**Kick-off: 5.5 kW three-phase induction motor, frame size 112M**

Builders of pumps, fans, compressors and gear units want a standard motor that they can bolt on and wire up without changing their machines. We plan 30,000 a year.

**Duty**
- 5.5 kW continuously at 2,850 rpm or more, in air up to 40 °C, on 400 V, 50 Hz. The same motor must also run on 690 V.
- Started directly on the line, in either direction. Pull-out torque at least 2.5 times rated.
- Shaft end loaded with 1,000 N across at its middle, in any direction, and 500 N inwards along the axis.
- 15,000 hours without regreasing.

**Interfaces, fixed by IEC 60072**
- Axis 112 mm above the floor, +0/-0.5.
- Foot holes 12 mm on 190 x 140 mm, the first pair 70 mm behind the shaft's shoulder.
- Shaft end 28 j6 x 60 mm, with an 8 mm key.
- Face flange FT130: spigot 110 j6 x 3.5 mm, four M8 on a 130 mm circle.
- Some buyers mount by the flange alone and want nothing in their way under the housing.

**Surroundings**
- IP55. Motors stand idle in damp rooms, so expect condensation inside.
- No opening near moving parts may admit a 12 mm finger.
- The supply cable must be able to come from any of four sides, without lengthening the motor's own wires.

**Size and mass**
- At most 460 mm long, 260 mm wide and 325 mm high, all included.
- At most 50 kg. Installers lift it by hoist.

**Cost and works**
- Works cost under 190 euros.
- We are a motor maker with our own foundry and press shop. The die-casting furnaces hold one light alloy; any other melt is a special order. Turned diameters scatter by 0.07 mm, and anything finer must be gauged piece by piece.

**Design reasoning**

## What the shaft has to carry

Rated torque is 5,500 / (2π x 2,900/60) = 18.1 Nm. I aim for a pull-out torque of about 55 Nm, three times rated, and size the torque path for that. At 50 Hz, a speed near 2,900 rpm means two poles.

Stations count from the shaft's shoulder. The bearing centres lie at 23.5 and 264 mm. A side load of 1,000 N at the middle of the shaft end puts 1,000 x 294/240.5 = 1,220 N on the drive bearing and 220 N on the rear one.

The weakest loaded section is the shaft end at its keyway. Counting only the 24 mm round left below the keyway, 55 Nm gives 20 MPa in shear and the side load 17 MPa in bending. Tripled for the notch, they combine to 116 MPa. C45 endures about 250 MPa in rotating bending, so the standard diameter settles the shaft end.

## Choices that shape the motor

| Question | Taken | Weighed | Why it loses |
|---|---|---|---|
| Housing | Aluminium, 4.5 mm barrel with cast fins | Grey iron | The barrel alone is 0.5 litre: 1.3 kg against 3.6 kg. Iron could stay under 50 kg, but it conducts about half as well and needs more cutting, which works against the cost aim |
| Shields | Grey iron | The housing alloy | Warmed by 60 K, a 72 mm aluminium seat grows about 0.04 mm more than the bearing ring and lets it creep |
| Feet | Screwed on | Cast on | They would stay in the way of buyers who mount by the flange |
| Terminal box | Over the middle of the core | Over the rear winding head | Its 77 mm pad would run 32 mm past the end of the frame |
| Fan | Straight radial blades | Curved blades | They favour one direction of running |

## Gripping the core, and getting six leads past it

The stator core is 175 mm across and 140 mm long. It is shrunk into the frame with 0.25 mm of interference. Expansion takes about 0.15 of that by 100 °C, and the rest keeps the core in contact with the barrel that cools it. The price is hoop stress: 0.25/175 x 71,000 = 100 MPa when cold, and about 120 where the tunnels thin the barrel to 3.8 mm. A380 yields at about 160.

The leads start at the rear head, but the terminal box sits over the core. A slot through the barrel would be the short way, and it would cut the hoop. So the barrel stays closed, and the leads run outside it in two cast tunnels, three in each, 14 to 16 mm wide. The edge where they bend into the tunnel is rounded R2. A flap on the rear shield closes the tunnel ends.

## The active parts

Each phase has 192 turns of two 0.9 mm wires.
- Current density: 6.1 / (2 x 0.636) = 4.8 A/mm².
- Flux: 400 / (4.44 x 50 x 192 x 0.96) = 9.8 mWb. Half of it passes through a yoke 21.9 mm deep and 140 mm long, at 1.6 T.

Links join the six studs in delta for 400 V or in star for 690 V. In star each phase sees 690/√3 = 398 V, so the winding is the same.

The rotor sheets come out of the stator's middle, which saves steel and serves the cost aim. The rotor is ground to leave an air gap of 0.45 mm. It sits on the shaft with 0.04 mm of interference. At about 70 MPa that holds 0.1 x 70 x π x 38²/2 x 138 = 2,200 Nm against 55, so it needs no key if the seat is gauged.

## Keeping the rotor in place

The drive bearing is a 6207. A cap clamps its outer ring, which stands 0.2 mm proud of the hub, and this fixes the shaft both ways. The rear 6206 slides in its seat as the shaft warms, and a wave washer loads it with about 120 N.

With the thrust and about 50 N of rotor weight added, the drive bearing's equivalent load is 0.56 x 1,270 + 2 x 500 = 1.7 kN. Against a rating of 25.5 kN that is (25.5/1.7)³ = 3,375 million turns, or 19,000 h.

## Air outside, damp inside

A 156 mm fan draws air through the rear grille, and the cowl turns it forward along the fins. V-rings seal the shaft; spigots, gaskets, sealing washers and plugs close the rest. Two slit plugs at the bottom let condensate out.

The terminal box is held by four screws on a 58 mm square, so it fits in four positions, and the 190 mm leads reach their studs in each. Its lid joint slants by 20°, which leaves the terminal nuts open to a spanner on the low side.

## Pieces and how they are made

| Piece | Material | Process | What it asks of the shape |
|---|---|---|---|
| Frame | Aluminium A380 | Die casting with four slides, then boring and milling | Fins parallel to their slide; stator seat and both registers cut in one chucking |
| Feet, terminal box, lid, bearing cap | Aluminium A380 | Die casting | Even walls, draft, cored holes |
| Flange shield, rear shield | Cast iron | Sand casting, turning | 2 mm of stock; spigot and bearing seat in one chucking |
| Stator and rotor cores | Electrical steel M400-50A | Stamping, 0.5 mm sheets interlocked | Teeth wider than the sheet is thick |
| Cage | Listed as A380, which must change to 99.8% aluminium, a special order | Die-cast into the rotor core | Closed slots |
| Shaft | Steel C45 | Turning, milling, grinding | Centres, reliefs, lead-ins |
| Winding | Copper | Wound, laced, varnished | Lined slots |
| Slot liners, wedges, separators | Polyester film | Die cutting, warm forming | Constant sections |
| Fan | PP | Injection moulding, reamed bore | Even walls |
| Cowl | Steel DC01, 1 mm | Deep drawing, piercing | Generous radii |
| Terminal block | BMC | Compression moulding | Draft |
| Links; rating plate | Brass; stainless steel | Stamping | Plain outlines |
| Gaskets | NBR; foam | Die cutting | Webs of 3 mm or more |

Bearings, V-rings, circlips, washers, keys, plugs, lifting eyes, lacing cord and fasteners are bought.

## Order of assembly

1. Line, wind and wedge the stator; add separators and leads; lace and varnish.
2. Heat the frame to 220 °C and drop the stator in from the fan end, against its shoulder. Push the leads through the tunnels.
3. Screw on the feet from below.
4. Shrink the cast rotor onto the shaft, grind and balance it. Add cap, bearings, circlip and flange shield.
5. Lead the rotor in and bolt up. Fit the wave washer and rear shield.
6. Add V-rings, fan, circlip and cowl.
7. Fit the gasket, box, block, leads, links and earth screws, then lid, plugs, eyes, plate and drive key.

## Check against the brief

| Target | Verdict |
|---|---|
| 5.5 kW continuous, 2,850 rpm, 40 °C | Missed with the cage as listed; with 99.8% aluminium, to be tested |
| 400 and 690 V | Connection met, by the links; insulation at 690 V to be tested |
| Either direction | Met: straight blades, and two lines swapped. Starting directly on the line to be tested |
| Pull-out 2.5 times rated | To be tested; about 3 expected |
| Shaft loads | Shaft met: 116 MPa at the keyway, notch included, against about 250. Thrust on the two M5 cap screws met: 500/(2 x 14.2) = 18 MPa, where class 8.8 yields at 640. Feet to be tested |
| 15,000 h without regreasing | Bearing fatigue 19,000 h by calculation; grease to be tested |
| Axis height | Met: cut to 111.75 mm, midway between 111.5 and 112 |
| Feet, flange, shaft end | Met, to the standard's sizes; the 110 j6 spigot and 28 j6 shaft end have to be gauged |
| Flange mounting alone | Met: the feet come off |
| IP55, condensation | To be tested |
| Openings under 12 mm | Grille met, 8 mm slots; cowl mouth to be tested with a gauge |
| Cable from four sides | Met: box screws on a 58 mm square, leads of 190 mm |
| 460 x 260 x 325 mm | Met: 410 x 232 x 292 |
| 50 kg | Met: 42 kg, with two lifting eyes for 140 kg each, or 95 kg at 45° |
| 190 euros | Not costed; to be worked out before release, special melt and gauging included. Served by the aluminium housing, one alloy for frame, feet, box, lid and cap, and rotor sheets from the stator's middle |

Weak spots:
- **Cage alloy.** Cast in the housing alloy, the motor would run at an estimated 2,770 rpm and miss its rating. The foundry must confirm the special melt before release.
- **Efficiency.** With an estimated 800 W of losses it is 5,500/6,300 = 87%. That is below IE3's 89.2%, which closes some markets, the EU among them. This stays open: losses must fall to about 670 W, by better sheet or more copper, or the buyers must say where they sell.
- **Insulation.** The film's grade must be confirmed against the winding's hottest spot.
- **Spigots, shaft end, rotor and bearing seats.** Their fits are finer than our turning scatter, so each one is gauged. Whether that keeps pace with 30,000 a year has to be worked out.
- **Shield lugs.** They are thick on a thin wall and need chills, which can leave a hard skin. The first castings are to be sectioned.
- **Cable entries.** The slanted box takes one M25 and one M20, not two M32. The buyers have yet to be asked if that suits their cables.
- **Cowl.** It is too limp to tumble, so its mouth is deburred on the mill.
- **Foot screws.** They are driven from below, so they are hard to reach while the motor is bolted down.

design.py (build123d, millimetres) builds the pieces and their assembly, and ends with product, the parts list, where each made piece names the folder of its shop programs. Its other words: bodies: what moves as one, the first standing still; joins: how the copies of a body hold; joints: a tree, each at 0 in the pose drawn; flexible: thin and springy; order: each copy with the way it comes from, and how far; show: about six seconds of the product at work; stands: false if it is held, hung or bolted down; mounted: what a wall, door or bench holds; in_place: wound, tied or threaded where it sits; yearly: how many are made in a year; spec: the ratings, loads, sizes and flows of such a product; harnesses: wires and cables with their ends, holds and runs, cut to length. Part 1 of 2:

FILE: design.py
"""Three-phase cage induction motor, frame 112M, B34: 5.5 kW, two poles, 400 V in delta."""
from functools import cache
from math import cos, hypot, radians, sin, sqrt, tan

from build123d import *


# Stations along the axis count from the shaft's shoulder; heights on the frame count from the axis.
HEIGHT, MIDDLE = 112 - 0.25, 150  # the shaft height lies in the middle of IEC 60072's 112 +0/-0.5
DRAFT, SHUT_OFF, DIE_STOCK, SAND_STOCK = 1.5, 3, 0.5, 2
EDGE_BREAK, BURR_BREAK = 0.5, 0.25  # on turned edges; on milled and trimmed ones, where only the programs have it
PITCH = {4: 0.7, 5: 0.8, 6: 1, 8: 1.25, 20: 1.5, 25: 1.5}
CLEAR = {4: 4.5, 5: 5.5, 6: 6.6}
SIDES, QUARTERS = (-1, 1), (0, 90, 180, 270)

# Frame
FRAME_L, BARREL_R, ROOT_R = 196, 93, 92
FRONT, REAR = MIDDLE - FRAME_L / 2, MIDDLE + FRAME_L / 2
REGISTER_R, REGISTER_L, REGISTER_DEPTH, REGISTER_PLAY = 88.5, 5, 6, 0.02  # the shields' spigots, H7/j6, put in with sealing compound
FIN_R, FIN_TIP, FIN_L = 108, 2.4, 186
SIDE_FINS, TOP_FINS, BOTTOM_FINS = range(-55, 66, 10), range(36, 67, 10), (28, 37, 46)
FIN_GAPS = ((10, 64), (20, 75))  # room round the side lugs: half height, start from the middle
LOW_FIN_L, LOW_FIN_Y = 96, 83  # the lowest fin is cut back at both ends, over the holding-down bolts
CREST_L, CREST_TOP = 162, 106
BOLT_R, LUG_R, LUG_W, LUG_L, LUG_THREAD = 99, 106, 14, 18, 14
LUG_TIP = [(LUG_R - EDGE_BREAK, 0), (LUG_R + 2, -EDGE_BREAK - 2)]  # its chamfer, (r, z) from the turned face
BOX_X, PAD_W, PAD_TOP, PAD_WALL, PAD_SCREWS, PAD_THREAD = 3, 77, 110, 4.5, 58, 14
PAD_HOLES = [(i * PAD_SCREWS / 2, j * PAD_SCREWS / 2) for i in SIDES for j in SIDES]  # the box fits in four positions
DUCT_Y, DUCT_W, DUCT_TOP, DUCT_WALL, DUCT_FROM = 15, 14, 99, 3.5, 33  # the leads' way over the core
DUCT_FLOOR_R, DUCT_LIP, DUCT_DRAFT = 90.8, 12, 1  # the ducts' floor at the fan end, and how far it runs on past the core
MOUTH_R, LIP_ROUND = 8.5, 2  # the lip is rounded where the leads bend over it
EYES, EYE_SEAT, EYE_SPOT, EYE_THREAD = ((71, -85), (-71, 85)), 67, 24, 15
EARTH_AT, EARTH_THREAD = (-32.5, -93), 11
SHOULDER_R, SHOULDER_L = 85.9, 3  # the stator core's stop
DRAINS, DRAIN_D, DRAIN_SEAT = ((-82, 16), (82, 16)), 6, -95
PLATE, PLATE_PINS, PIN_D, PIN_HOLE = (76, 36, 0.8), 66, 2, 6.5  # rating plate on the far side

# Feet: IEC 112M, holes 12 on 190 x 140, 70 behind the shoulder
FOOT_A, FOOT_B, FOOT_C, FOOT_HOLE = 190, 140, 70, 12
FOOT_HOLES = [(x - MIDDLE, -FOOT_A / 2) for x in (FOOT_C, FOOT_C + FOOT_B)]
FOOT_L, FOOT_OUT, FOOT_IN, FOOT_PAD, FOOT_TOP, FOOT_WALL = 188, 109, 63, 17, 44, 4.5
WEB_L, WEB_BASE, WEB_TOP, WEB_ROOF = 82, 101, 89, 6
RELIEF_L, RELIEF_H, HORN = 92, 3.5, (-52, 32)
WINDOW, WINDOW_Z = (32, 17, 7.5), 29
FOOT_SCREWS, FOOT_THREAD, FOOT_CLEAR, FOOT_WASHER_T = ((-27, -78.5), (27, -78.5)), 16, 8.4, 1.6
RAIL_IN, RAIL_OUT, RAIL_STEP = 64.5, 86, 3  # the rail and its shoulder, which lines up the foot over its whole length
RAIL_HOLES = [(x, s * y) for s in SIDES for x, y in FOOT_SCREWS]
CAST_END, CAST_RAIL = FRAME_L / 2 + DIE_STOCK, FOOT_TOP - HEIGHT - DIE_STOCK
CAST_SOLE = Plane.XY.offset(-DIE_STOCK)
WEB_FACE = Plane((0, -WEB_BASE, FOOT_PAD), z_dir=(0, FOOT_TOP - FOOT_PAD, WEB_TOP - WEB_BASE))

# Flange: IEC B14 FT130, four M8 on 130
FLANGE_R, FACE_R, SPIGOT_R, SPIGOT_H, FLANGE_HOLES_R, FLANGE_THREAD = 80, 76.5, 55, 3.5, 65, 13
RIM_STEP, HUB_FACE, RECESS_R, RECESS_FLOOR = 2, 2.5, 52, 11
SKIRT_R, SHAFT_GAP = 83.5, 0.3
CAP_SCREWS_R, CAP_SPOT, CAP_SEAT = 45, 11, RECESS_FLOOR + SAND_STOCK  # spot faces for the sealing washers
CAP_R, CAP_T, CAP_BOSS = 42, 7, 10

# Bearings, ISO 15 (bore, outside, width), and seals
BEARING_DE, BEARING_NDE, DE_AT, NDE_AT = (35, 72, 17), (30, 62, 16), 15, 256
WAVE_H, SEAL_W, SEAL_DE, SEAL_NDE, SEAL_RECESS_R = 2.8, 6, 8, 280, 23.5
RING_RELIEF_R, RING_RELIEF, CLIP_ROOM, CAP_GAP, REAR_HUB, WAVE_BITE = 31, 1.5, 3, 0.2, 7, 0.2

# Shaft: IEC end 28 j6 x 60, keyways DIN 6885, grooves DIN 471
END_D, END_L = 28, 60
CENTRE_D, PILOT_D, PILOT_L = 4.25, 2, 4.5  # centre holes DIN 332 A
KEY_W, KEY_H, KEY_DEPTH, HUB_KEYWAY = 8, 7, 4, 3.3
KEYWAY_W = KEY_W - 0.03  # P9
COLLAR_D, CORE_SEAT_D, NECK_D, FAN_D, FAN_AT, FAN_HUB, TAIL = 42, 38, 36, 25, 290, 26, 322
KEYS = ((END_D, -32, 50), (FAN_D, FAN_AT + FAN_HUB / 2, 20))  # shaft, middle, length
DE_CLIP, FAN_CLIP = (33, 1.5, 3.9, 5.6), (23.9, 1.2, 3, 4.4)  # groove, thickness, width, lug
FAN_CLIP_AT, CLIP_PLAY, RELIEF_W = FAN_AT + FAN_HUB + 0.1, 0.1, 2
BEARING_FIT, ROTOR_FIT, SLIP = 0.01, 0.04, 0.03
STATOR_FIT, FAN_FIT = 0.25, 0.3  # 0.1 is left with the frame at 100 C, and 0.15 with the fan at 70 C

# Active parts
CORE_L, STATOR_R, BORE_R, AIR_GAP, CLEAT_DEPTH = 140, 87.5, 47.5, 0.45, 1.5
SLOTS, TOOTH, SLOT_FROM, SLOT_CENTRE, SLOT_MOUTH = 24, 5.6, 48.6, 60.5, 2.8
LINER_T, LINER_L, WEDGE_T, WEDGE_LAP = 0.25, 148, 0.35, 4
HEAD_FROM, HEAD_TO, HEAD_BORE, HEAD_R = 76, 108, 53, 78
SEPARATOR_R, SEPARATOR_FROM, SEPARATOR_W, LACES, LACE_T = (61, 69), 81, 26, 12, 0.5
BARS, SKEW, RING_T, RING_R, VANES = 20, 15, 8, (22, 46.6), 10
FAN_R, FAN_H, FAN_WALL, BLADES = 78, 39, 3, 7
SHAFT_STEPS = [(END_D, 0), (BEARING_DE[0] + BEARING_FIT, DE_AT + BEARING_DE[2]), (COLLAR_D, MIDDLE - CORE_L / 2),
               (CORE_SEAT_D + ROTOR_FIT, MIDDLE + CORE_L / 2), (NECK_D, NDE_AT),
               (BEARING_NDE[0] + BEARING_FIT, FAN_AT), (FAN_D, TAIL)]  # diameter, up to
GROOVES = [(BEARING_DE[0] - 0.6, DE_AT + BEARING_DE[2] - RELIEF_W, RELIEF_W), (CORE_SEAT_D - 0.6, MIDDLE - CORE_L / 2, RELIEF_W),
           (BEARING_NDE[0] - 0.6, NDE_AT, RELIEF_W), (DE_CLIP[0], DE_AT - DE_CLIP[1] - CLIP_PLAY, DE_CLIP[1] + CLIP_PLAY),
           (FAN_CLIP[0], FAN_CLIP_AT, FAN_CLIP[1] + CLIP_PLAY)]  # reliefs and circlips: diameter, from, width

# The shields' turned faces, (r, z)
SWING_R, HUB_R, FIT_R = 116, 53, REGISTER_R - REGISTER_PLAY / 2
DE_HUB, NDE_FLOOR = DE_AT + BEARING_DE[2] - CAP_GAP, NDE_AT + BEARING_NDE[2] + WAVE_H - REAR
DE_R, DE_BORE = BEARING_DE[1] / 2, BEARING_DE[0] / 2 + SHAFT_GAP
NDE_R, NDE_BORE = (BEARING_NDE[1] + SLIP) / 2, BEARING_NDE[0] / 2 + SHAFT_GAP
FLANGE_FACE = [(SPIGOT_R - 0.5, -SPIGOT_H), (SPIGOT_R, 0.5 - SPIGOT_H), (SPIGOT_R, 0), (FACE_R - EDGE_BREAK, 0), (FACE_R, EDGE_BREAK),
               (FACE_R, RIM_STEP), (FLANGE_R - EDGE_BREAK, RIM_STEP), (FLANGE_R + 1, RIM_STEP + EDGE_BREAK + 1)]
RECESS_MOUTH = [(RECESS_R + EDGE_BREAK, -SPIGOT_H), (RECESS_R - 1, EDGE_BREAK + 1 - SPIGOT_H)]
DE_LUGS = [(BARREL_R, RIM_STEP), *[(r, FRONT - LUG_L - z) for r, z in [(BARREL_R, 0), *LUG_TIP, (SWING_R, LUG_TIP[1][1])]]]
NDE_LUGS = [(BARREL_R, SEAL_NDE - REAR), (BARREL_R, LUG_L), (SWING_R, LUG_L)]
SEAL_RECESS = [(SEAL_RECESS_R + EDGE_BREAK + 1, HUB_FACE - 1), (SEAL_RECESS_R, HUB_FACE + EDGE_BREAK), (SEAL_RECESS_R, SEAL_DE)]
NDE_SPIGOT = [(FIT_R - 0.5, -REGISTER_L), (FIT_R, 0.5 - REGISTER_L), (FIT_R, 0), (SWING_R, 0)]
DE_SPIGOT = [(r, FRONT - z) for r, z in NDE_SPIGOT]
DE_SEAT = [(HUB_R, DE_HUB), (DE_R + 0.5, DE_HUB), (DE_R, DE_HUB - 1), (DE_R, DE_AT), (RING_RELIEF_R, DE_AT),
           (RING_RELIEF_R, DE_AT - CLIP_ROOM), (DE_BORE, DE_AT - CLIP_ROOM), (DE_BORE, SEAL_DE)]
NDE_SEAT = [(HUB_R, REAR_HUB), (NDE_R + 0.5, REAR_HUB), (NDE_R, REAR_HUB + 1), (NDE_R, NDE_FLOOR), (NDE_BORE, NDE_FLOOR),
            (NDE_BORE, SEAL_NDE - REAR)]

# Cowl
COWL_AT, COWL_R, COWL_L, COWL_T = 246, 110, 104, 1
COWL_SCREW_Z, COWL_SEAT_R, COWL_SLOPE = 12, 112, 10
COWL_HOLE_D, COWL_HOLES = 4, [Rot(Z=a) * Pos(105.5, 0, 40) * Rot(Y=90) for a in (-30, 210)]
GUARD_RIBS, RIB_W, RIB_L = [90 + s * a for s in SIDES for a in (45, 80, 100, 123, 138, 146, 170)], 5, 8  # bar the cowl's mouth where no fin does
GRILLE_W, GRILLE = 8, ((20, 44, 72), (10, 21, 32))  # radial slots: count, from, to
COWL_SEATS = [Rot(Z=a) * Pos(COWL_SEAT_R, 0, COWL_SCREW_Z) * Rot(Y=90 - COWL_SLOPE) for a in QUARTERS[:3]]
LUG_SEATS = [Pos(Z=COWL_AT - REAR) * seat * Pos(Z=-COWL_T) for seat in COWL_SEATS]

# Terminal box
BOX_W, BOX_H, BOX_WALL, BOX_FLOOR, NECK_H, SPLIT_Z, SLANT = 120, 62, 3, 4, 8, 38, 20
EAR_PITCH, EAR_R, BOX_EAR, LID_EAR, RIM_T = 116, 6, 7.5, 4.5, 2.5
GASKET_T, GASKET_GAP, FOAM_T, LID_GAP, STOP_R = 1.5, 1.2, 2, 1.3, 5.5  # cast stops squeeze the rubber 20% and the foam 35%
PEG_R, PEG_H, PEG_TAPER, PEG_PLAY = 4.4, 1.5, 23, 0.2  # the lid's stops run on as pegs that locate it
BOX_SEAT, BOND_SPOT, TOOTHED_T = BOX_FLOOR - DIE_STOCK, 11.5, 0.7  # bare seats and toothed washers earth the box to the frame
STRETCH = 1 / cos(radians(SLANT))
SPLIT = Pos(Z=SPLIT_Z) * Rot(X=-SLANT)
EARS = [(i * EAR_PITCH / 2, j * EAR_PITCH / 2 * STRETCH) for i in SIDES for j in SIDES]
ENTRY_SEAT, ENTRY_RIM, ENTRY_L = 61.5, 7, 8  # the bosses stand 1 proud of the rims, so that a gland's hexagon turns free
ENTRIES = ((25, -34, 30), (20, 2, 22))  # IEC 60423 thread, y, z: the largest that the slanted wall takes
BOX_EARTH, BOX_EARTH_TOP = (-46, -24), 24
POST_TOP, POST_THREAD, STUD_PITCH, BLOCK, BLOCK_WEB = 14, 9, 22, (68, 42, 12), 5
LINK_W, LINK_T, NUT_H, WASHER_T, LOCK_T = 10, 1, 4.7, 1, 1.2
STUDS = [(i * STUD_PITCH, j * STUD_PITCH / 2) for j in SIDES for i in (-1, 0, 1)]
LEAD_L = 190  # reaches its stud in each position of the box
POSTS = [(s * STUD_PITCH / 2, 0) for s in SIDES]

UP, DOWN = (Align.CENTER, Align.CENTER, Align.MIN), (Align.CENTER, Align.CENTER, Align.MAX)
CUT = Mode.SUBTRACT


def outline(*corners):
    """A face through corners (u, v) or (u, v, radius)."""
    clockwise = sum(a[0] * b[1] - a[1] * b[0] for a, b in zip(corners, corners[1:] + corners[:1])) < 0
    with BuildSketch() as face:
        Polygon(*[c[:2] for c in (corners[::-1] if clockwise else corners)], align=None)
        for u, v, radius in (c for c in corners if len(c) == 3):
            fillet(face.vertices().sort_by_distance((u, v, 0))[0], radius)
    return face.sketch


def turned(*corners):
    """The outline (r, z) revolved about Z."""
    with BuildPart() as body:
        with BuildSketch(Plane.XZ):
            add(outline(*corners))
        revolve(axis=Axis.Z)
    return body.part


def ring(inner, outer, start, end):
    return turned((inner, start), (outer, start), (outer, end), (inner, end))


def tapped(d, depth):
    """The room of a blind thread down from z = 0, drilled two pitches deeper."""
    core, floor = (d - PITCH[d]) / 2, -depth - 2 * PITCH[d]
    return turned((0, 0), (d / 2, 0), (d / 2, -depth), (core, -depth), (core, floor), (0, floor - core * tan(radians(20))))


def core_pin(d, depth):
    """The cored lead of a thread, down from z = 0."""
    top = (d - PITCH[d]) / 2 - 0.25
    return turned((0, 0), (top, 0), (top - depth * tan(radians(1)), -depth), (0, -depth))


def fin(across):
    """The section of a fin that points along +u."""
    root, tip = sqrt(ROOT_R**2 - across**2) - 3, sqrt(FIN_R**2 - across**2)
    half = FIN_TIP / 2 + (tip - root) * tan(radians(DRAFT))
    return outline((root, across - half), (tip, across - FIN_TIP / 2, 0.9), (tip, across + FIN_TIP / 2, 0.9), (root, across + half))


def finned_barrel():
    """Each bank of fins is parallel to the slide that forms it."""
    with BuildPart() as gaps:
        for half, start in FIN_GAPS:
            with BuildSketch(Plane.XZ.offset(FIN_R + 1)):
                with GridLocations(2 * CAST_END, 0, 2, 1):
                    Rectangle(2 * (CAST_END - start), 2 * half + 3)
            extrude(amount=-20, taper=6)
        with BuildSketch(Plane.XY.offset(SIDE_FINS[0])):
            add(outline((LOW_FIN_L / 2, -BARREL_R - 1), (LOW_FIN_L / 2 + 10, -LOW_FIN_Y, 5), (CAST_END, -LOW_FIN_Y), (CAST_END, -BARREL_R - 1)))
            mirror(about=Plane.YZ)
        extrude(amount=3, both=True)
        Cylinder(BARREL_R, 2 * FRAME_L, rotation=(0, 90, 0), mode=CUT)
        mirror(about=Plane.XZ)
    with BuildPart() as barrel:
        with BuildSketch(Plane.YZ):
            add([fin(h) for h in SIDE_FINS])
            add([fin(-y) for y in TOP_FINS], rotation=90)
            add([fin(y) for y in BOTTOM_FINS], rotation=-90)
            step, edge = FOOT_TOP - HEIGHT - RAIL_STEP, RAIL_IN + DIE_STOCK
            add(outline((56, step), (edge - 0.2, step), (edge, CAST_RAIL), (RAIL_OUT, CAST_RAIL), (RAIL_OUT, CAST_RAIL + 4, 1), (58, CAST_RAIL + 5)))  # the foot's rail
            mirror(about=Plane.YZ)
            Circle(ROOT_R)
            offset(amount=1)
            offset(amount=-1)  # out and back: R1 at the roots
        extrude(amount=CAST_END - 2, both=True)
        with BuildSketch():
            add(outline((CAST_END - 2.5, STATOR_R), (CAST_END, STATOR_R), (CAST_END, FIN_R + 3), (FIN_L / 2, FIN_R + 3)))
            mirror(about=Plane.YZ)
        revolve(axis=Axis.X, mode=CUT)
        with Locations(Plane.YZ.offset(CAST_END), Plane.ZY.offset(CAST_END)):
            Cylinder(BARREL_R, 4.5, align=DOWN)
        add(gaps.part, mode=CUT)
    return barrel.part


def pad_opening(inset=0):
    """The inside of the box pad, with a screw boss in each corner."""
    a, b = PAD_W - 2 * (PAD_WALL + inset), PAD_SCREWS - 2 * (6 + inset)
    with BuildSketch() as opening:
        Rectangle(a, b)
        Rectangle(b, a)
        fillet(opening.vertices(), 4)
    return opening.sketch


def frame_bosses():
    with BuildPart() as bosses:
        # box pad, the two tall fins beside it and the roofs of the lead ducts
        for length, width, places, top in ((PAD_W + 2, PAD_W + 2, [(BOX_X, 0)], PAD_TOP + DIE_STOCK),
                                           (CREST_L, 4.6, [(BOX_X, s * TOP_FINS[0]) for s in SIDES], CREST_TOP),
                                           (70, DUCT_W + 2 * DUCT_WALL + 2, [(CAST_END - 29, s * DUCT_Y) for s in SIDES], DUCT_TOP + DUCT_WALL)):
            with BuildSketch(Plane.XY.offset(80)):
                with Locations(places):
                    RectangleRounded(length, width, min(9, width / 3))
            extrude(amount=top - 80, taper=DRAFT)
        with BuildSketch(Plane(Pos(BOX_X, 0, PAD_TOP + DIE_STOCK))):
            add(pad_opening())
        extrude(amount=-28, taper=2.5, mode=CUT)
        # lugs for the shield bolts
        with BuildSketch(*[Plane.XY.rotated((a, 0, 0)).offset(ROOT_R - 2) for a in QUARTERS]):
            with GridLocations(2 * CAST_END, 0, 2, 1):
                RectangleRounded(2 * LUG_L + 5, LUG_W + 1.5, 3)
        extrude(amount=LUG_R - ROOT_R + 2, taper=6)
        # bosses for the eyes, foot screws, drains, rating plate and earth screw
        x, y = EYES[0]
        for amount in (EYE_SEAT + DIE_STOCK - SIDE_FINS[-1], -20):
            with BuildSketch(Plane.XY.offset(SIDE_FINS[-1])):
                with PolarLocations(0, 2):
                    add(outline((x - 10.2, y + 24), (x - 9.5, y - 10, 9), (x + 9.5, y - 10, 9), (x + 10.2, y + 24)))
            extrude(amount=amount, taper=6)
        with BuildSketch(Plane.XY.offset(CAST_RAIL + 1)):
            with PolarLocations(0, 2):
                add([outline((x - 7.7, y + 16), (x - 7, y - 7, 6), (x + 7, y - 7, 6), (x + 7.7, y + 16)) for x, y in FOOT_SCREWS])
        extrude(amount=SIDE_FINS[1] - CAST_RAIL - 1)
        with Locations([(x, y, DRAIN_SEAT) for x, y in DRAINS]):
            Cone(5.5, 6, 7, align=UP)
        with BuildSketch(Plane.ZX.offset(ROOT_R - 2)):
            with GridLocations(0, PLATE_PINS, 1, 2):
                Rectangle(11, 7)
        extrude(amount=FIN_R - ROOT_R + 2, taper=DRAFT)
        with BuildSketch(Plane.XY.offset(-82)):
            with Locations((-CAST_END, EARTH_AT[0])):
                Rectangle(2 * LUG_L - 4, 11)
        extrude(amount=-19, taper=DRAFT)
        for face in (Plane.YZ, Plane.ZY):
            split(bisect_by=face.offset(CAST_END), keep=Keep.BOTTOM)
    return bosses.part


def lead_ducts():
    """Tunnels on the barrel, which stays a closed hoop round the core; each has a round-ended mouth over the rear head."""
    end, lip = Plane.YZ.offset(CAST_END), DUCT_FLOOR_R + 0.5
    with BuildPart() as mouths:
        with Locations(Plane((CORE_L / 2 + DUCT_LIP + MOUTH_R, 0, 0), (1, 0, 0), (0, DUCT_Y, STATOR_R))):
            add(turned((0, HEAD_R), (MOUTH_R, HEAD_R), (MOUTH_R, lip, LIP_ROUND), (MOUTH_R + 3, lip), (MOUTH_R + 3, PAD_TOP), (0, PAD_TOP)))
        with Locations((CORE_L / 2 + DUCT_LIP + MOUTH_R, 0, HEAD_R)):
            Box(FRAME_L, PAD_W, PAD_TOP, align=Align.MIN)
        mirror(about=Plane.XZ)
    with BuildPart() as ducts:
        with BuildSketch(end) as section:
            with Locations([(s * DUCT_Y, DUCT_TOP - 12) for s in SIDES]):
                RectangleRounded(DUCT_W + 2, 24, 3)
        extrude(amount=DUCT_FROM - CAST_END, taper=DUCT_DRAFT)
        add(mouths.part, mode=Mode.INTERSECT)
        with BuildSketch(end) as tunnels:
            add(section.sketch_local)
            Circle(DUCT_FLOOR_R, mode=CUT)
            fillet(tunnels.vertices().sort_by(Axis.Y)[:4], 2)
        extrude(amount=DUCT_FROM - CAST_END, taper=DUCT_DRAFT)
    return ducts.part


def frame_pins():
    with BuildPart() as pins:
        with Locations([Pos(x, y, EYE_SEAT + DIE_STOCK) for x, y in EYES], [Pos(x, y, CAST_RAIL) * Rot(X=180) for x, y in RAIL_HOLES]):
            add(core_pin(8, EYE_THREAD + 5))
        # pockets that keep the roots of these bosses thin
        with BuildSketch(*[Plane(Pos(x, 0.88 * y, EYE_SEAT + DIE_STOCK)) for x, y in EYES]):
            SlotOverall(12, 6)
        extrude(amount=-13, taper=3)
        with BuildSketch(*[Plane(Pos(x, 0.87 * y, CAST_RAIL) * Rot(X=180)) for x, y in RAIL_HOLES]):
            SlotOverall(10, 5)
        extrude(amount=-8, taper=4)
        with Locations(Plane.YZ.offset(CAST_END), Plane.ZY.offset(CAST_END)):
            with PolarLocations(BOLT_R, 4):
                add(core_pin(6, LUG_THREAD + 2))
        with Locations([Pos(BOX_X + x, y, PAD_TOP + DIE_STOCK) for x, y in PAD_HOLES]):
            add(core_pin(6, PAD_THREAD + 8))
        with Locations(Pos(-CAST_END, *EARTH_AT) * Rot(Y=-90)):
            add(core_pin(5, EARTH_THREAD))
    return pins.part


@cache
def frame_casting():
    mouth, relief, stop = REGISTER_R - DIE_STOCK, STATOR_R + 0.25, -CORE_L / 2 - SHOULDER_L
    bore = turned((0, -CAST_END), (mouth, -CAST_END), (relief, stop - 3), (SHOULDER_R, stop), (STATOR_R - 0.3, CORE_L / 2 + 2),
                  (relief, CORE_L / 2 + 5), (mouth, CAST_END), (0, CAST_END))  # narrowest at the core's stop, relieved at both ends
    with BuildPart() as frame:
        add(finned_barrel())
        add(frame_bosses())
        add([Rot(Y=90) * bore, lead_ducts(), frame_pins()], mode=CUT)
    return frame.part


def make_frame():
    end = FRAME_L / 2
    with BuildPart() as cuts:
        with Locations(Plane.YZ.offset(end)):
            Cylinder(STATOR_R, end + CORE_L / 2, align=DOWN)  # the stator's seat, down to its shoulder
        with Locations(Plane.YZ.offset(end), Plane.ZY.offset(end)):
            Cylinder(FIN_R + 8, 2, align=UP)
            Cylinder(REGISTER_R, REGISTER_DEPTH, align=DOWN)
            add(turned(*LUG_TIP, (LUG_R + 2, 0)))
            with PolarLocations(BOLT_R, 4):
                add(tapped(6, LUG_THREAD))
        with Locations(Pos(-end, *EARTH_AT) * Rot(Y=-90)):
            add(tapped(5, EARTH_THREAD))
        with Locations((BOX_X, 0, PAD_TOP)):
            Box(PAD_W + 5, PAD_W + 5, 2, align=UP)
            with Locations(PAD_HOLES):
                add(tapped(6, PAD_THREAD))
        with Locations([(x, y, EYE_SEAT) for x, y in EYES]):
            Cylinder(EYE_SPOT / 2, 2, align=UP)
            add(tapped(8, EYE_THREAD))
        with Locations(Pos(Z=FOOT_TOP - HEIGHT) * Rot(X=180)):
            with GridLocations(0, 2 * RAIL_IN + 30, 1, 2):
                Box(FRAME_L, 30, 5, align=UP)
            with Locations(RAIL_HOLES):
                add(tapped(8, FOOT_THREAD))
        with Locations([(x, y, DRAIN_SEAT) for x, y in DRAINS]):
            Cylinder(DRAIN_D / 2, 15, align=UP)
        with Locations(Plane.ZX.offset(FIN_R)):
            with GridLocations(0, PLATE_PINS, 1, 2):
                Cylinder(PIN_D / 2, PIN_HOLE, align=DOWN)
    with BuildPart() as frame:
        add(frame_casting())
        add(cuts.part, mode=CUT)
    return frame.part


@cache
def foot_casting():
    end, web = FOOT_L / 2, WEB_L / 2
    with BuildPart() as foot:
        # end ribs and the back walls of the bolt pockets
        with BuildSketch(CAST_SOLE):
            add(outline((web - 3, -FOOT_IN), (end - 6, -FOOT_IN, 1), (end - 6, -48), (end, -48), (end, -88), (end - 6, -88),
                        (end - 6, -FOOT_IN - 6.5, 8), (web - 3, -FOOT_IN - 6.5)))
        extrude(amount=FOOT_TOP + 2 * DIE_STOCK, taper=DRAFT)
        with BuildSketch(Plane.YZ):
            add(outline((-FOOT_IN, -DIE_STOCK), HORN, (HORN[0] - 0.5, HORN[1] + 2), (-FOOT_IN - 3, FOOT_TOP + 1), (-73, FOOT_TOP + 1),
                        (-85, FOOT_PAD - 1), (-85, -DIE_STOCK)))
        extrude(amount=FOOT_L, mode=Mode.INTERSECT)
        mirror(about=Plane.YZ)
        # the leaning web in the middle
        with BuildPart():
            with BuildSketch(CAST_SOLE):
                add(outline((-web - 1, -FOOT_IN), (-web - 1, -FOOT_OUT + 2), (web + 1, -FOOT_OUT + 2), (web + 1, -FOOT_IN)))
            extrude(amount=FOOT_TOP + 2 * DIE_STOCK, taper=DRAFT)
            split(bisect_by=WEB_FACE)
        with BuildSketch(CAST_SOLE):
            add(outline((0, -FOOT_IN), (0, -FOOT_OUT), (end - 9, -FOOT_OUT, 8), (end, 9 - FOOT_OUT, 8), (end, -FOOT_IN)))
            mirror(about=Plane.YZ)
        extrude(amount=FOOT_PAD + DIE_STOCK, taper=DRAFT)
        add(foot_cores(), mode=CUT)
        add(foot_window(), mode=CUT)
    return foot.part


def foot_cores():
    """What the lower die hollows: the web, the relief between the pads, a pocket in each pad, and the holes."""
    end, inner, outer, relief = FOOT_L / 2 - FOOT_WALL, -FOOT_IN - FOOT_WALL, FOOT_WALL - FOOT_OUT, RELIEF_L / 2
    with BuildPart() as cores:
        with BuildSketch(CAST_SOLE):
            Rectangle(WEB_L + 2 - 2 * FOOT_WALL, 2 * FOOT_OUT)
        extrude(amount=FOOT_TOP - WEB_ROOF + DIE_STOCK, taper=SHUT_OFF)  # the dies shut on these flanks behind the web
        split(bisect_by=WEB_FACE.offset(FOOT_WALL))
        with BuildSketch(Plane.XZ):
            add(outline((-relief - 1, -1), (relief + 1, -1), (relief - 1, RELIEF_H, 2), (1 - relief, RELIEF_H, 2)))
        extrude(amount=2 * FOOT_OUT)
        with BuildSketch(CAST_SOLE) as pockets:
            corners = (WEB_L / 2 + 1, inner), (WEB_L / 2 + 1, outer), (end - 7, outer), (end, outer + 7), (end, inner)
            add([outline(*[(s * x, y) for x, y in corners]) for s in SIDES])
            with Locations([(x, -FOOT_OUT) for x, _ in FOOT_HOLES]):
                Rectangle(FOOT_HOLE + 8, 2 * FOOT_OUT - FOOT_A + FOOT_HOLE + 8, mode=CUT)
            fillet(pockets.vertices(), 3)
        extrude(amount=FOOT_PAD - FOOT_WALL, taper=3)
        with Locations([(x, y, -DIE_STOCK) for x, y in FOOT_HOLES]):
            Cone(FOOT_HOLE / 2 - 0.25, FOOT_HOLE / 2 - 1, FOOT_PAD + DIE_STOCK, align=UP)
    return cores.part


def foot_window():
    with BuildPart() as window:
        with BuildSketch(Plane.XZ.offset(WEB_BASE + 45)):
            with Locations((0, WINDOW_Z)):
                RectangleRounded(WINDOW[0] + 7, WINDOW[1] + 7, WINDOW[2] + 3.5)
        extrude(amount=-65, taper=4)
        split(bisect_by=WEB_FACE.offset(FOOT_WALL), keep=Keep.BOTTOM)
    return window.part


def handed(shape, side):
    return shape.mirror(Plane.XZ) if side > 0 else shape


def make_foot(side):
    with BuildPart() as foot:
        add(foot_casting())
        Box(2 * FOOT_L, 3 * FOOT_OUT, FOOT_TOP, align=UP, mode=Mode.INTERSECT)
        with Locations(FOOT_HOLES):
            Cylinder(FOOT_HOLE / 2, FOOT_PAD, align=UP, mode=CUT)
        with Locations(*FOOT_SCREWS):
            Hole(FOOT_CLEAR / 2)
        with Locations((0, 0, FOOT_TOP)):
            Box(2 * FOOT_L, 2 * RAIL_IN, RAIL_STEP + 0.5, align=DOWN, mode=CUT)
    return handed(foot.part, side)


def shield_lugs(top):
    with BuildSketch() as lugs:
        with PolarLocations(0, 4):
            add(outline((SKIRT_R + 3, -LUG_W / 2 - 3), (top, -LUG_W / 2 - 0.5, 3), (top, LUG_W / 2 + 0.5, 3), (SKIRT_R + 3, LUG_W / 2 + 3)))
    return lugs.sketch


@cache
def flange_shield_casting():
    s, hub_end, seat = SAND_STOCK, DE_AT + BEARING_DE[2] + SAND_STOCK, BEARING_DE[1] / 2 - SAND_STOCK
    bore, floor = BEARING_DE[0] / 2 - s, DE_AT - RING_RELIEF + s + 1
    with BuildPart() as shield:
        add(turned((bore, HUB_FACE), (37, HUB_FACE, 2), (38.5, RECESS_FLOOR, 1.5), (51, RECESS_FLOOR, 1.5), (RECESS_R, -SPIGOT_H - s),
                   (SPIGOT_R + s, -SPIGOT_H - s), (SPIGOT_R + s + 0.5, -s, 2), (FLANGE_R - 0.3, -s), (FLANGE_R + 0.2, 13, 2),
                   (BARREL_R - 1, 19, 5), (BARREL_R, FRONT + s), (REGISTER_R + s + 0.3, FRONT + s), (REGISTER_R + s, FRONT + REGISTER_L + s),
                   (SKIRT_R + 0.5, FRONT + REGISTER_L + s), (SKIRT_R - 1, 22, 6), (59, 22, 4), (54, 18, 4), (44, 18, 3),
                   (43, hub_end), (seat, hub_end), (seat - 0.6, floor, 2), (bore - 0.5, floor)))
        with BuildSketch(Plane.XY.offset(FRONT + s)):
            add(shield_lugs(LUG_R + 0.5))
        extrude(amount=-LUG_L - 2 * s, taper=DRAFT)
        with Locations((0, 0, hub_end)):
            with PolarLocations(CAP_SCREWS_R, 2):
                Cone(7.5, 6.5, 17, align=DOWN)
    return shield.part


def make_flange_shield():
    with BuildPart() as shield:
        add(flange_shield_casting())
        add(turned(*FLANGE_FACE, *DE_LUGS, *DE_SPIGOT[::-1], (HUB_R, FRONT + REGISTER_L), *DE_SEAT, *SEAL_RECESS[::-1],
                   *RECESS_MOUTH[::-1]), mode=Mode.INTERSECT)
        with PolarLocations(FLANGE_HOLES_R, 4, 45):
            add(tapped(8, FLANGE_THREAD), rotation=(180, 0, 0), mode=CUT)
            Cone(4 + EDGE_BREAK, 3, EDGE_BREAK + 1, align=UP, mode=CUT)
        with PolarLocations(CAP_SCREWS_R, 2):
            with Locations(Pos(Z=RECESS_FLOOR) * FLIP):
                CounterBoreHole(CLEAR[5] / 2, CAP_SPOT / 2, CAP_SEAT - RECESS_FLOOR)
        with PolarLocations(BOLT_R, 4):
            Hole(CLEAR[6] / 2)
    return shield.part


@cache
def rear_shield_casting():
    s, seat, bore = SAND_STOCK, BEARING_NDE[1] / 2 - SAND_STOCK, BEARING_NDE[0] / 2 - SAND_STOCK
    floor, face = NDE_FLOOR - s, SEAL_NDE - REAR + s
    with BuildPart() as shield:
        with BuildSketch(Plane.XY.offset(-s)):
            add(shield_lugs(COWL_SEAT_R + 6))
        extrude(amount=LUG_L + 2 * s, taper=DRAFT)
        for place in (*LUG_SEATS, Pos(Y=-LUG_R) * Rot(X=90 - DRAFT)):
            split(bisect_by=Plane(place), keep=Keep.BOTTOM)
        # a flap closes the lead ducts
        half = DUCT_Y + DUCT_W / 2 + DUCT_WALL + 1
        with BuildSketch(Plane.XY.offset(-s)):
            add(outline((-half, SKIRT_R + 2), (half, SKIRT_R + 2), (half, DUCT_TOP + DUCT_WALL, 4), (-half, DUCT_TOP + DUCT_WALL, 4)))
        extrude(amount=s + 5, taper=DRAFT)
        with BuildSketch(Plane.XY.offset(-s)):
            with Locations([Rot(Z=a) * Pos(X=LUG_R - 10) for a in GUARD_RIBS]):
                RectangleRounded(20, RIB_W, 2)
        extrude(amount=s + RIB_L, taper=DRAFT)
        add(turned((bore, face), (36, face), (42, 26, 4), (BARREL_R - 1, 26, 12), (BARREL_R, -s), (REGISTER_R + s + 0.3, -s),
                   (REGISTER_R + s, -REGISTER_L - s), (SKIRT_R + 0.5, -REGISTER_L - s), (SKIRT_R - 0.5, 19, 7), (40, 19, 4),
                   (39, REAR_HUB - s), (seat, REAR_HUB - s), (seat - 0.7, floor, 2), (bore - 0.4, floor)))
    return shield.part


def make_rear_shield():
    with BuildPart() as shield:
        add(rear_shield_casting())
        add(turned(*NDE_SEAT, *NDE_LUGS, *NDE_SPIGOT[::-1], (HUB_R, -REGISTER_L)), mode=Mode.INTERSECT)
        with PolarLocations(BOLT_R, 4):
            Hole(CLEAR[6] / 2)
        with Locations(LUG_SEATS):
            Cylinder(2.5, COWL_SEAT_R - COWL_T - BOLT_R, align=DOWN, mode=CUT)
    return shield.part


def cap_casting():
    with BuildPart() as cap:
        bore = COLLAR_D / 2 + 1
        add(turned((bore, RING_RELIEF), (RING_RELIEF_R - 0.5, RING_RELIEF), (RING_RELIEF_R, 0), (CAP_R, 0), (CAP_R - 0.3, CAP_T, 1.5), (bore + 0.4, CAP_T)))
        with BuildSketch():
            with PolarLocations(CAP_SCREWS_R - 2, 2):
                SlotOverall(16, 12)
        extrude(amount=CAP_BOSS, taper=3)
        with Locations((0, 0, CAP_BOSS)):
            with PolarLocations(CAP_SCREWS_R, 2):
                add(core_pin(5, CAP_BOSS), mode=CUT)
    return cap.part


def make_bearing_cap():
    with BuildPart() as cap:
        add(cap_casting())
        with PolarLocations(CAP_SCREWS_R, 2):
            Hole(2.5)
    return cap.part


def shaft_outline():
    """(r, z) from the drive end to the tail, with a lead-in at each step."""
    corners, lead = [(END_D / 2 - 1, -END_L), (END_D / 2, 1 - END_L)], 0.5
    for (d, z), (following, _) in zip(SHAFT_STEPS, SHAFT_STEPS[1:]):
        a, b = d / 2, following / 2
        corners += [(a, z), (b - lead, z), (b, z + lead)] if b > a else [(a, z - lead), (a - lead, z), (b, z)]
    return corners + [(FAN_D / 2, TAIL - 1), (FAN_D / 2 - 1, TAIL)]


def make_shaft():
    r = PILOT_D / 2
    centre = [(CENTRE_D / 2, 0), (r, (CENTRE_D / 2 - r) / tan(radians(30))), (r, PILOT_L), (0, PILOT_L + 0.6 * r)]  # radius, depth
    with BuildPart() as shaft:
        add(turned(*[(r, z - END_L) for r, z in centre[::-1]], *shaft_outline(), *[(r, TAIL - z) for r, z in centre]))
        add([ring(d / 2, COLLAR_D, z, z + width) for d, z, width in GROOVES], mode=CUT)
        for d, middle, length in KEYS:
            with BuildSketch(Plane.ZX.offset(d / 2 - KEY_DEPTH)):
                with Locations((middle, 0)):
                    SlotOverall(length, KEYWAY_W)
            extrude(amount=KEY_H, mode=CUT)
    return shaft.part


def slot_flank(inset, x):
    """Half the width of a slot at x."""
    half = radians(180 / SLOTS)
    return x * tan(half) - (TOOTH / 2 + inset) / cos(half)


def stator_slot(inset, start):
    """A slot along +x between parallel teeth, with a round bottom."""
    half = radians(180 / SLOTS)
    radius, mouth = SLOT_CENTRE * sin(half) - TOOTH / 2 - inset, slot_flank(inset, start)
    x, y = SLOT_CENTRE - radius * sin(half), radius * cos(half)
    with BuildSketch() as slot:
        with BuildLine():
            Polyline((x, y), (start, mouth), (start, -mouth), (x, -y))
            ThreePointArc((x, -y), (SLOT_CENTRE + radius, 0), (x, y))
        make_face()
    return slot.sketch


def make_stator_core():
    with BuildPart() as core:
        with BuildSketch():
            Circle(STATOR_R + STATOR_FIT / 2)
            Circle(BORE_R, mode=CUT)
            with PolarLocations(0, SLOTS):
                add(stator_slot(0, SLOT_FROM), mode=CUT)
            with PolarLocations(BORE_R, SLOTS):
                Rectangle(4, SLOT_MOUTH, mode=CUT)
            with PolarLocations(STATOR_R, 4):
                Rectangle(2 * CLEAT_DEPTH, 6, mode=CUT)
        extrude(amount=CORE_L / 2, both=True)
    return core.part


def make_slot_liner():
    with BuildPart() as liner:
        with BuildSketch():
            add(stator_slot(0, SLOT_FROM))
            add(stator_slot(LINER_T, SLOT_FROM), mode=CUT)
        extrude(amount=LINER_L / 2, both=True)
    return liner.part


def wedge_room(inset):
    """The section within the wedge's outside (0) or inside (WEDGE_T)."""
    back, tips, bend = SLOT_FROM + inset, SLOT_FROM + WEDGE_LAP, 2 * WEDGE_T - inset
    a, b = slot_flank(LINER_T + inset, back), slot_flank(LINER_T + inset, tips)
    return outline((back, -a, bend), (tips, -b), (tips, b), (back, a, bend))


def make_slot_wedge():  # a channel whose legs lap the inside of the liner
    with BuildPart() as wedge:
        with BuildSketch():
            add(wedge_room(0))
            add(wedge_room(WEDGE_T), mode=CUT)
        extrude(amount=LINER_L / 2, both=True)
    return wedge.part


def head_section():
    return outline((HEAD_BORE, HEAD_FROM), (HEAD_R, HEAD_FROM, 6), (HEAD_R, HEAD_TO, 10), (HEAD_BORE + 1.5, HEAD_TO, 10))


def make_winding():  # the three phases lie in three tiers in each head
    with BuildPart() as winding:
        with BuildSketch(Plane.XZ):
            add(head_section())
        revolve(axis=Axis.Z)
        add([ring(r, r + LINER_T, SEPARATOR_FROM, HEAD_TO) for r in SEPARATOR_R], mode=CUT)
        mirror(about=Plane.XY)
        with BuildSketch():
            with PolarLocations(0, SLOTS):
                add(stator_slot(LINER_T, SLOT_FROM + WEDGE_LAP) + wedge_room(WEDGE_T))
        extrude(amount=HEAD_FROM, both=True)
    return winding.part


def make_separator(radius):  # a band of film between two phases
    return ring(radius, radius + LINER_T, SEPARATOR_FROM, SEPARATOR_FROM + SEPARATOR_W)


@cache
def rotor_bars():
    """Drop-shaped bars, skewed by one stator slot."""
    with BuildSketch(Plane.XY.offset(-CORE_L / 2)) as drop:
        with BuildLine():
            ThreePointArc((43, -3), (46.1, 0), (43, 3))
            Line((43, 3), (33.5, 1.6))
            ThreePointArc((33.5, 1.6), (32.1, 0), (33.5, -1.6))
            Line((33.5, -1.6), (43, -3))
        make_face()
    bar = Solid.extrude_linear_with_rotation(drop.sketch.face(), (0, 0, -CORE_L / 2), (0, 0, CORE_L), SKEW)
    return [Rot(Z=k * 360 / BARS) * bar for k in range(BARS)]


def make_rotor_core():
    with BuildPart() as core:
        add(ring(CORE_SEAT_D / 2, BORE_R - AIR_GAP, -CORE_L / 2, CORE_L / 2))
        add(rotor_bars(), mode=CUT)
    return core.part


def cage_rings():
    (inner, outer), face = RING_R, CORE_L / 2 + RING_T
    with BuildPart() as rings:
        add(turned((inner, CORE_L / 2), (outer, CORE_L / 2), (outer - 0.5, face, 1), (inner + 0.5, face, 1)))
        with BuildSketch(Plane.XY.offset(face)):
            with PolarLocations(37, VANES):
                RectangleRounded(14, 4, 1.5)
        extrude(amount=16, taper=2.5)
        with BuildSketch(Plane.XY.offset(face)):
            with PolarLocations(37, VANES, 180 / VANES):
                Circle(2.5)  # posts for balancing
        extrude(amount=7, taper=3)
        mirror(about=Plane.XY)
    return rings.part


def make_cage():
    with BuildPart() as cage:
        add(cage_rings())
        add(rotor_bars())
    return cage.part


def fan_bore():
    with BuildSketch() as bore:
        Circle((FAN_D - FAN_FIT) / 2 - 0.3)
        with Locations((0, FAN_D / 2)):
            Rectangle(KEY_W, 2 * HUB_KEYWAY)
    return bore.sketch


def fan_moulding():
    hub = FAN_D / 2 + 3.5
    with BuildPart() as fan:
        with BuildSketch():
            with PolarLocations(FAN_R / 2 + 4, BLADES, -90):
                Rectangle(FAN_R - 10, FAN_WALL)
        extrude(amount=FAN_H, taper=0.75)
        add(turned((0, FAN_HUB - 4), (hub + 5, FAN_HUB - 4), (48, FAN_H), (0, FAN_H)), mode=CUT)
        Cone(FAN_R, FAN_R - 0.1, FAN_WALL, align=UP)
        with BuildSketch():
            Circle(hub)
            with Locations((0, FAN_D / 2)):
                RectangleRounded(KEY_W + 7, 2 * HUB_KEYWAY + 7, 3)
        extrude(amount=FAN_HUB, taper=1)
        with BuildSketch(Plane.XY.offset(FAN_HUB / 2)):
            add(fan_bore())
        extrude(amount=FAN_HUB / 2, both=True, taper=-0.6, mode=CUT)
        Cone(FAN_D / 2 + 0.5, FAN_D / 2 - 0.5, 2, align=UP, mode=CUT)
    return fan.part


def make_fan():  # reamed to grip the shaft over the hub's whole length
    with BuildPart() as fan:
        add(fan_moulding())
        Hole((FAN_D - FAN_FIT) / 2)
    return fan.part


@cache
def cowl_form(inset):
    """The room within the cowl's outside (0) or inside (COWL_T), drawn on past the mouth."""
    side = [(COWL_R + 0.6, -6), (104.5, 54, 10), (90, 63, 8), (88, COWL_L, 9)]
    with BuildPart() as blister:
        for depth, spread in ((inset, -0.4 * inset), (9, 9 - 1.4 * inset)):
            with BuildSketch(Plane(COWL_SEATS[0]).offset(-depth)):
                with Locations((COWL_SCREW_Z + 4, 0)):
                    Ellipse(50 + spread, 14 + spread)
        loft()
    with BuildPart() as form:
        with BuildSketch(Plane.XZ):
            add(outline(*side, *[(-r, *rest) for r, *rest in side[::-1]]))
            if inset:
                offset(amount=-inset)
            split(bisect_by=Plane.YZ)
        revolve(axis=Axis.Z)
        # blisters over the top and side lugs, each stiffened by a bead behind its screw
        with PolarLocations(0, 3, 0, 270):
            add(blister.part)
        with PolarLocations(COWL_SEAT_R - 5, 3, 0, 270):
            add(turned((0, 10), (3.5 - inset, 10), (3.2 - inset, 39 - inset, 3 - inset), (0, 39 - inset)))
        split(bisect_by=Plane.XY.offset(-3))
    return form.part


def make_cowl():
    with BuildPart() as cowl:
        add(cowl_form(0))
        add(cowl_form(COWL_T), mode=CUT)
        split(bisect_by=Plane.XY)
        with Locations(COWL_SEATS):
            Cylinder(CLEAR[5] / 2, 4 * COWL_T, mode=CUT)
        with Locations(COWL_HOLES):
            Cylinder(COWL_HOLE_D / 2, 4 * COWL_T, mode=CUT)
        with BuildSketch(Plane.XY.offset(COWL_L)):
            for count, start, end in GRILLE:
                with PolarLocations((start + end) / 2, count):
                    SlotCenterToCenter(end - start, GRILLE_W)
        extrude(amount=-COWL_T, mode=CUT)
    return cowl.part


def box_plan(inset, stretch=1):
    """The walls of box or lid, scooped round the four screws."""
    with BuildSketch() as plan:
        Rectangle(BOX_W - 2 * inset, BOX_W * stretch - 2 * inset)
        with GridLocations(EAR_PITCH, EAR_PITCH * stretch, 2, 2):
            Circle(EAR_R - 1.2 + inset, mode=CUT)
        fillet(plan.vertices(), 3)
    return plan.sketch


def box_rim(stretch=1):
    with BuildSketch() as rim:
        RectangleRounded(BOX_W + 1, (BOX_W + 1) * stretch, 3)
        with GridLocations(EAR_PITCH, EAR_PITCH * stretch, 2, 2):
            Circle(EAR_R)
    return rim.sketch


def box_room():
    with BuildPart() as room:
        with BuildSketch(Plane.XY.offset(BOX_H)):
            add(box_plan(BOX_WALL))
        extrude(amount=NECK_H + BOX_WALL - BOX_H, taper=DRAFT)
        fillet(room.faces().sort_by(Axis.Z)[0].edges(), 1)
        with BuildSketch(Plane.XY.offset(NECK_H)):
            with Locations((ENTRY_SEAT, -18)):
                RectangleRounded(2 * ENTRY_L + 1, 72, 3)  # a thicker wall for the entry threads
        extrude(amount=BOX_H, taper=DRAFT, mode=CUT)
        with BuildSketch(Plane.XY.offset(NECK_H + BOX_WALL)):
            RectangleRounded(PAD_W - 2 * BOX_WALL, PAD_W - 2 * BOX_WALL, 4)
        extrude(amount=BOX_FLOOR - NECK_H - BOX_WALL, taper=4)
        fillet(room.faces().sort_by(Axis.Z)[0].edges(), 1)
    return room.part


def entry_pins():
    with BuildPart() as pins:
        for d, y, z in ENTRIES:
            with Locations(Pos(ENTRY_SEAT + DIE_STOCK, y, z) * Rot(Y=90)):
                Cone(d / 2 - 1.7, d / 2 - 1.1, ENTRY_L + 2, align=DOWN)
    return pins.part


def box_casting():
    with BuildPart() as box:
        with BuildSketch(Plane.XY.offset(BOX_H)):
            add(box_plan(0))
        extrude(amount=NECK_H - BOX_H, taper=DRAFT)
        fillet(box.faces().sort_by(Axis.Z)[0].edges(), 1.2)
        with BuildSketch(Plane.XY.offset(NECK_H)):
            RectangleRounded(PAD_W + 1, PAD_W + 1, 7)
        extrude(amount=-NECK_H, taper=4)
        with BuildSketch(Plane(SPLIT)):
            add(box_rim(STRETCH))
        extrude(amount=RIM_T, dir=(0, 0, -1))
        for ear in EARS:
            at = (SPLIT * Pos(*ear)).position
            with BuildPart():
                with Locations(at + (0, -0.8, 3)):
                    Cone(EAR_R + 0.4, EAR_R + 1.2, 16, align=DOWN)
                split(bisect_by=Plane(SPLIT).offset(-BOX_EAR))
        split(bisect_by=Plane(SPLIT), keep=Keep.BOTTOM)
        for d, y, z in ENTRIES:
            with Locations(Pos(ENTRY_SEAT + DIE_STOCK, y, z) * Rot(Y=90)):
                Cone((d + ENTRY_RIM) / 2 + 0.3, (d + ENTRY_RIM) / 2, 5, align=DOWN)
        add(box_room(), mode=CUT)
        add(entry_pins(), mode=CUT)
        # stops for both gaskets, a pad for the gate, posts for the block and the earth screw, windows for the leads
        with Locations(*PAD_HOLES, (0, 0)):
            Cone(STOP_R - 0.1, STOP_R, GASKET_GAP + DIE_STOCK, align=DOWN)
        with BuildSketch(Plane(SPLIT)):
            with Locations(EARS):
                Circle(PEG_R)
        extrude(amount=LID_GAP + PEG_H, taper=PEG_TAPER)
        with Locations([(x, y, POST_TOP) for x, y in POSTS]):
            Cone(4.7, 4.2, POST_TOP - BOX_FLOOR, align=DOWN)
        with Locations((*BOX_EARTH, BOX_EARTH_TOP + DIE_STOCK)):
            Cone(5.5, 5, BOX_EARTH_TOP - NECK_H - 1, align=DOWN)
            add(core_pin(5, EARTH_THREAD), mode=CUT)
        with BuildSketch(Plane.XY.offset(BOX_FLOOR)):
            with GridLocations(0, 42, 1, 2):
                RectangleRounded(45, 23, 5)
        extrude(amount=-BOX_FLOOR, taper=5, mode=CUT)
    return box.part


def make_terminal_box():
    with BuildPart() as box:
        add(box_casting())
        split(bisect_by=Plane.XY.offset(-GASKET_GAP))
        with Locations(PAD_HOLES):
            Hole(CLEAR[6] / 2)
        with Locations(*[(x, y, BOX_SEAT) for x, y in PAD_HOLES], (*BOX_EARTH, BOX_EARTH_TOP)):
            Cylinder(BOND_SPOT / 2, 2, align=UP, mode=CUT)
        with Locations([(x, y, POST_TOP) for x, y in POSTS]):
            add(tapped(4, POST_THREAD), mode=CUT)
        with Locations((*BOX_EARTH, BOX_EARTH_TOP)):
            add(tapped(5, EARTH_THREAD), mode=CUT)
        with Locations([SPLIT * Pos(*ear, LID_GAP + PEG_H) for ear in EARS]):
            Cylinder(2, LID_GAP + PEG_H + BOX_EAR + 2, align=DOWN, mode=CUT)
        for d, y, z in ENTRIES:
            with Locations(Pos(ENTRY_SEAT, y, z) * Rot(Y=90)):
                Cylinder(d / 2, ENTRY_L + 2, align=DOWN, mode=CUT)
                Cylinder((d + ENTRY_RIM) / 2 + 1, 2, align=UP, mode=CUT)
    return box.part


def lid_form(inset, lift=0):
    """The crowned body of the lid, standing on the slanted split."""
    half, drop = BOX_W * STRETCH / 2, inset - lift
    with BuildPart() as form:
        with BuildSketch(Plane.YZ):
            with BuildLine():
                crown = ThreePointArc((-half - 1, 5.5 - drop), (-20, 18.5 - drop), (24, 30.5 - drop))
                nose = TangentArc(crown @ 1, (half + 2 - drop, 3), tangent=crown % 1)
                Polyline(nose @ 1, (half + 2 - drop, 0), (-half - 1, 0), crown @ 0)
            make_face()
        extrude(amount=BOX_W, both=True)
        with BuildSketch():
            Rectangle(BOX_W - 2 * inset, 2 * (half - inset))
        extrude(amount=40, taper=2, mode=Mode.INTERSECT)
        fillet([e for e in form.edges() if e.geom_type != GeomType.LINE], 4.5 - inset)
        with Locations(EARS):
            Cone(EAR_R - 1.2 + inset, EAR_R + 0.2 + inset, 40, align=UP, mode=CUT)
    return form.part


def make_lid():
    with BuildPart() as lid:
        # the raised crescent at the rear of the crown
        add(lid_form(0.5, lift=2.5))
        with Locations((BOX_W / 2 + 36, -4)):
            Cone(68, 66, 40, align=UP, mode=Mode.INTERSECT)
        add(lid_form(0))
        with BuildSketch():
            add(box_rim(STRETCH))
        extrude(amount=RIM_T, taper=3)
        with Locations(EARS):
            Cone(EAR_R, EAR_R - LID_EAR * tan(radians(3)), LID_EAR, align=UP)
        add(lid_form(BOX_WALL), mode=CUT)
        with Locations(EARS):
            Cone(CLEAR[4] / 2, CLEAR[4] / 2 + 0.25, LID_EAR, align=UP, mode=CUT)
            socket = PEG_R + PEG_PLAY - LID_GAP * tan(radians(PEG_TAPER))
            Cone(socket, socket - PEG_H * tan(radians(PEG_TAPER)), PEG_H, align=UP, mode=CUT)
    return lid.part

def make_lid_gasket():  # self-adhesive, stuck to the lid's rim
    with BuildPart() as gasket:
        with BuildSketch():
            add(box_plan(-0.2, STRETCH))
            add(box_plan(BOX_WALL + 1, STRETCH), mode=CUT)
        extrude(amount=FOAM_T)
    return gasket.part


def make_box_gasket():
    with BuildPart() as gasket:
        with BuildSketch():
            RectangleRounded(PAD_W, PAD_W, 8)
            with Locations(PAD_HOLES):
                Circle(STOP_R + 0.2, mode=CUT)
            add(pad_opening(3), mode=CUT)  # passes the lugs, and keeps the leads off the cast edges
        extrude(amount=GASKET_T)
    return gasket.part


def make_terminal_block():
    length, width, high = BLOCK
    with BuildPart() as block:
        with BuildSketch():
            RectangleRounded(length, width, 5)
        extrude(amount=high, taper=DRAFT)
        fillet(block.faces().sort_by(Axis.Z)[-1].edges(), 1)
        with BuildSketch():
            with Locations(STUDS):
                RegularPolygon(4.25, 6, major_radius=False)  # keeps the stud's head from turning
        extrude(amount=high - BLOCK_WEB, taper=DRAFT, mode=CUT)
        with Locations(STUDS):
            Cone(2.5, 2.7, high, align=UP, mode=CUT)
        with Locations([(x, y, BLOCK_WEB) for x, y in POSTS]):
            Cone(4, 4.2, high - BLOCK_WEB, align=UP, mode=CUT)
            Cone(CLEAR[4] / 2, CLEAR[4] / 2 + 0.1, BLOCK_WEB, align=DOWN, mode=CUT)
    return block.part


def make_link():
    with BuildPart() as link:
        with BuildSketch():
            SlotCenterToCenter(STUD_PITCH, LINK_W, rotation=90)
            with GridLocations(0, STUD_PITCH, 1, 2):
                Circle(CLEAR[5] / 2, mode=CUT)
        extrude(amount=LINK_T)
    return link.part


def make_rating_plate():
    with BuildPart() as plate:
        with BuildSketch():
            RectangleRounded(PLATE[1], PLATE[0], 3)
            with GridLocations(0, PLATE_PINS, 1, 2):
                Circle(PIN_D / 2 + 0.2, mode=CUT)
        extrude(amount=PLATE[2])
    return plate.part


# Bought parts
def make_bearing(bore, outside, width):
    race, middle = bore / 2 + 0.16 * (outside - bore), width / 2
    return [turned((d / 2, width, 1), (d / 2, 0, 1), (r, 0), (r, middle - 2), (r + 3, middle, 1.5), (r, middle + 2), (r, width))
            for d, r in ((bore, race), (outside, race + 0.05))]


def make_socket_screw(d, length):
    head, key = {4: (7, 3), 5: (8.5, 4), 6: (10, 5), 8: (13, 6)}[d]
    with BuildPart() as screw:
        add(turned((0, -length), (d / 2, -length), (d / 2, 0), (head / 2, 0), (head / 2, d, d / 10), (0, d)))
        with BuildSketch(Plane.XY.offset(d)):
            RegularPolygon(key / 2, 6, major_radius=False)
        extrude(amount=-0.55 * d, mode=CUT)
    return screw.part


def make_pan_screw(d, length):
    head, high = {4: (8, 3.1), 5: (9.5, 3.7)}[d]
    with BuildPart() as screw:
        add(turned((0, -length), (d / 2, -length), (d / 2, 0), (head / 2, 0), (head / 2, high, 0.6 * high), (0, high)))
        with Locations((0, 0, high)):
            Box(d, 1, high / 2, align=DOWN, mode=CUT)
            Box(1, d, high / 2, align=DOWN, mode=CUT)
    return screw.part


def make_toothed_washer():  # DIN 6797 A, pressed flat
    with BuildPart() as washer:
        add(ring(3.2, 5.5, 0, TOOTHED_T))
        with PolarLocations(5.5, 8):
            Box(2.4, 1.6, 3 * TOOTHED_T, mode=CUT)
    return washer.part
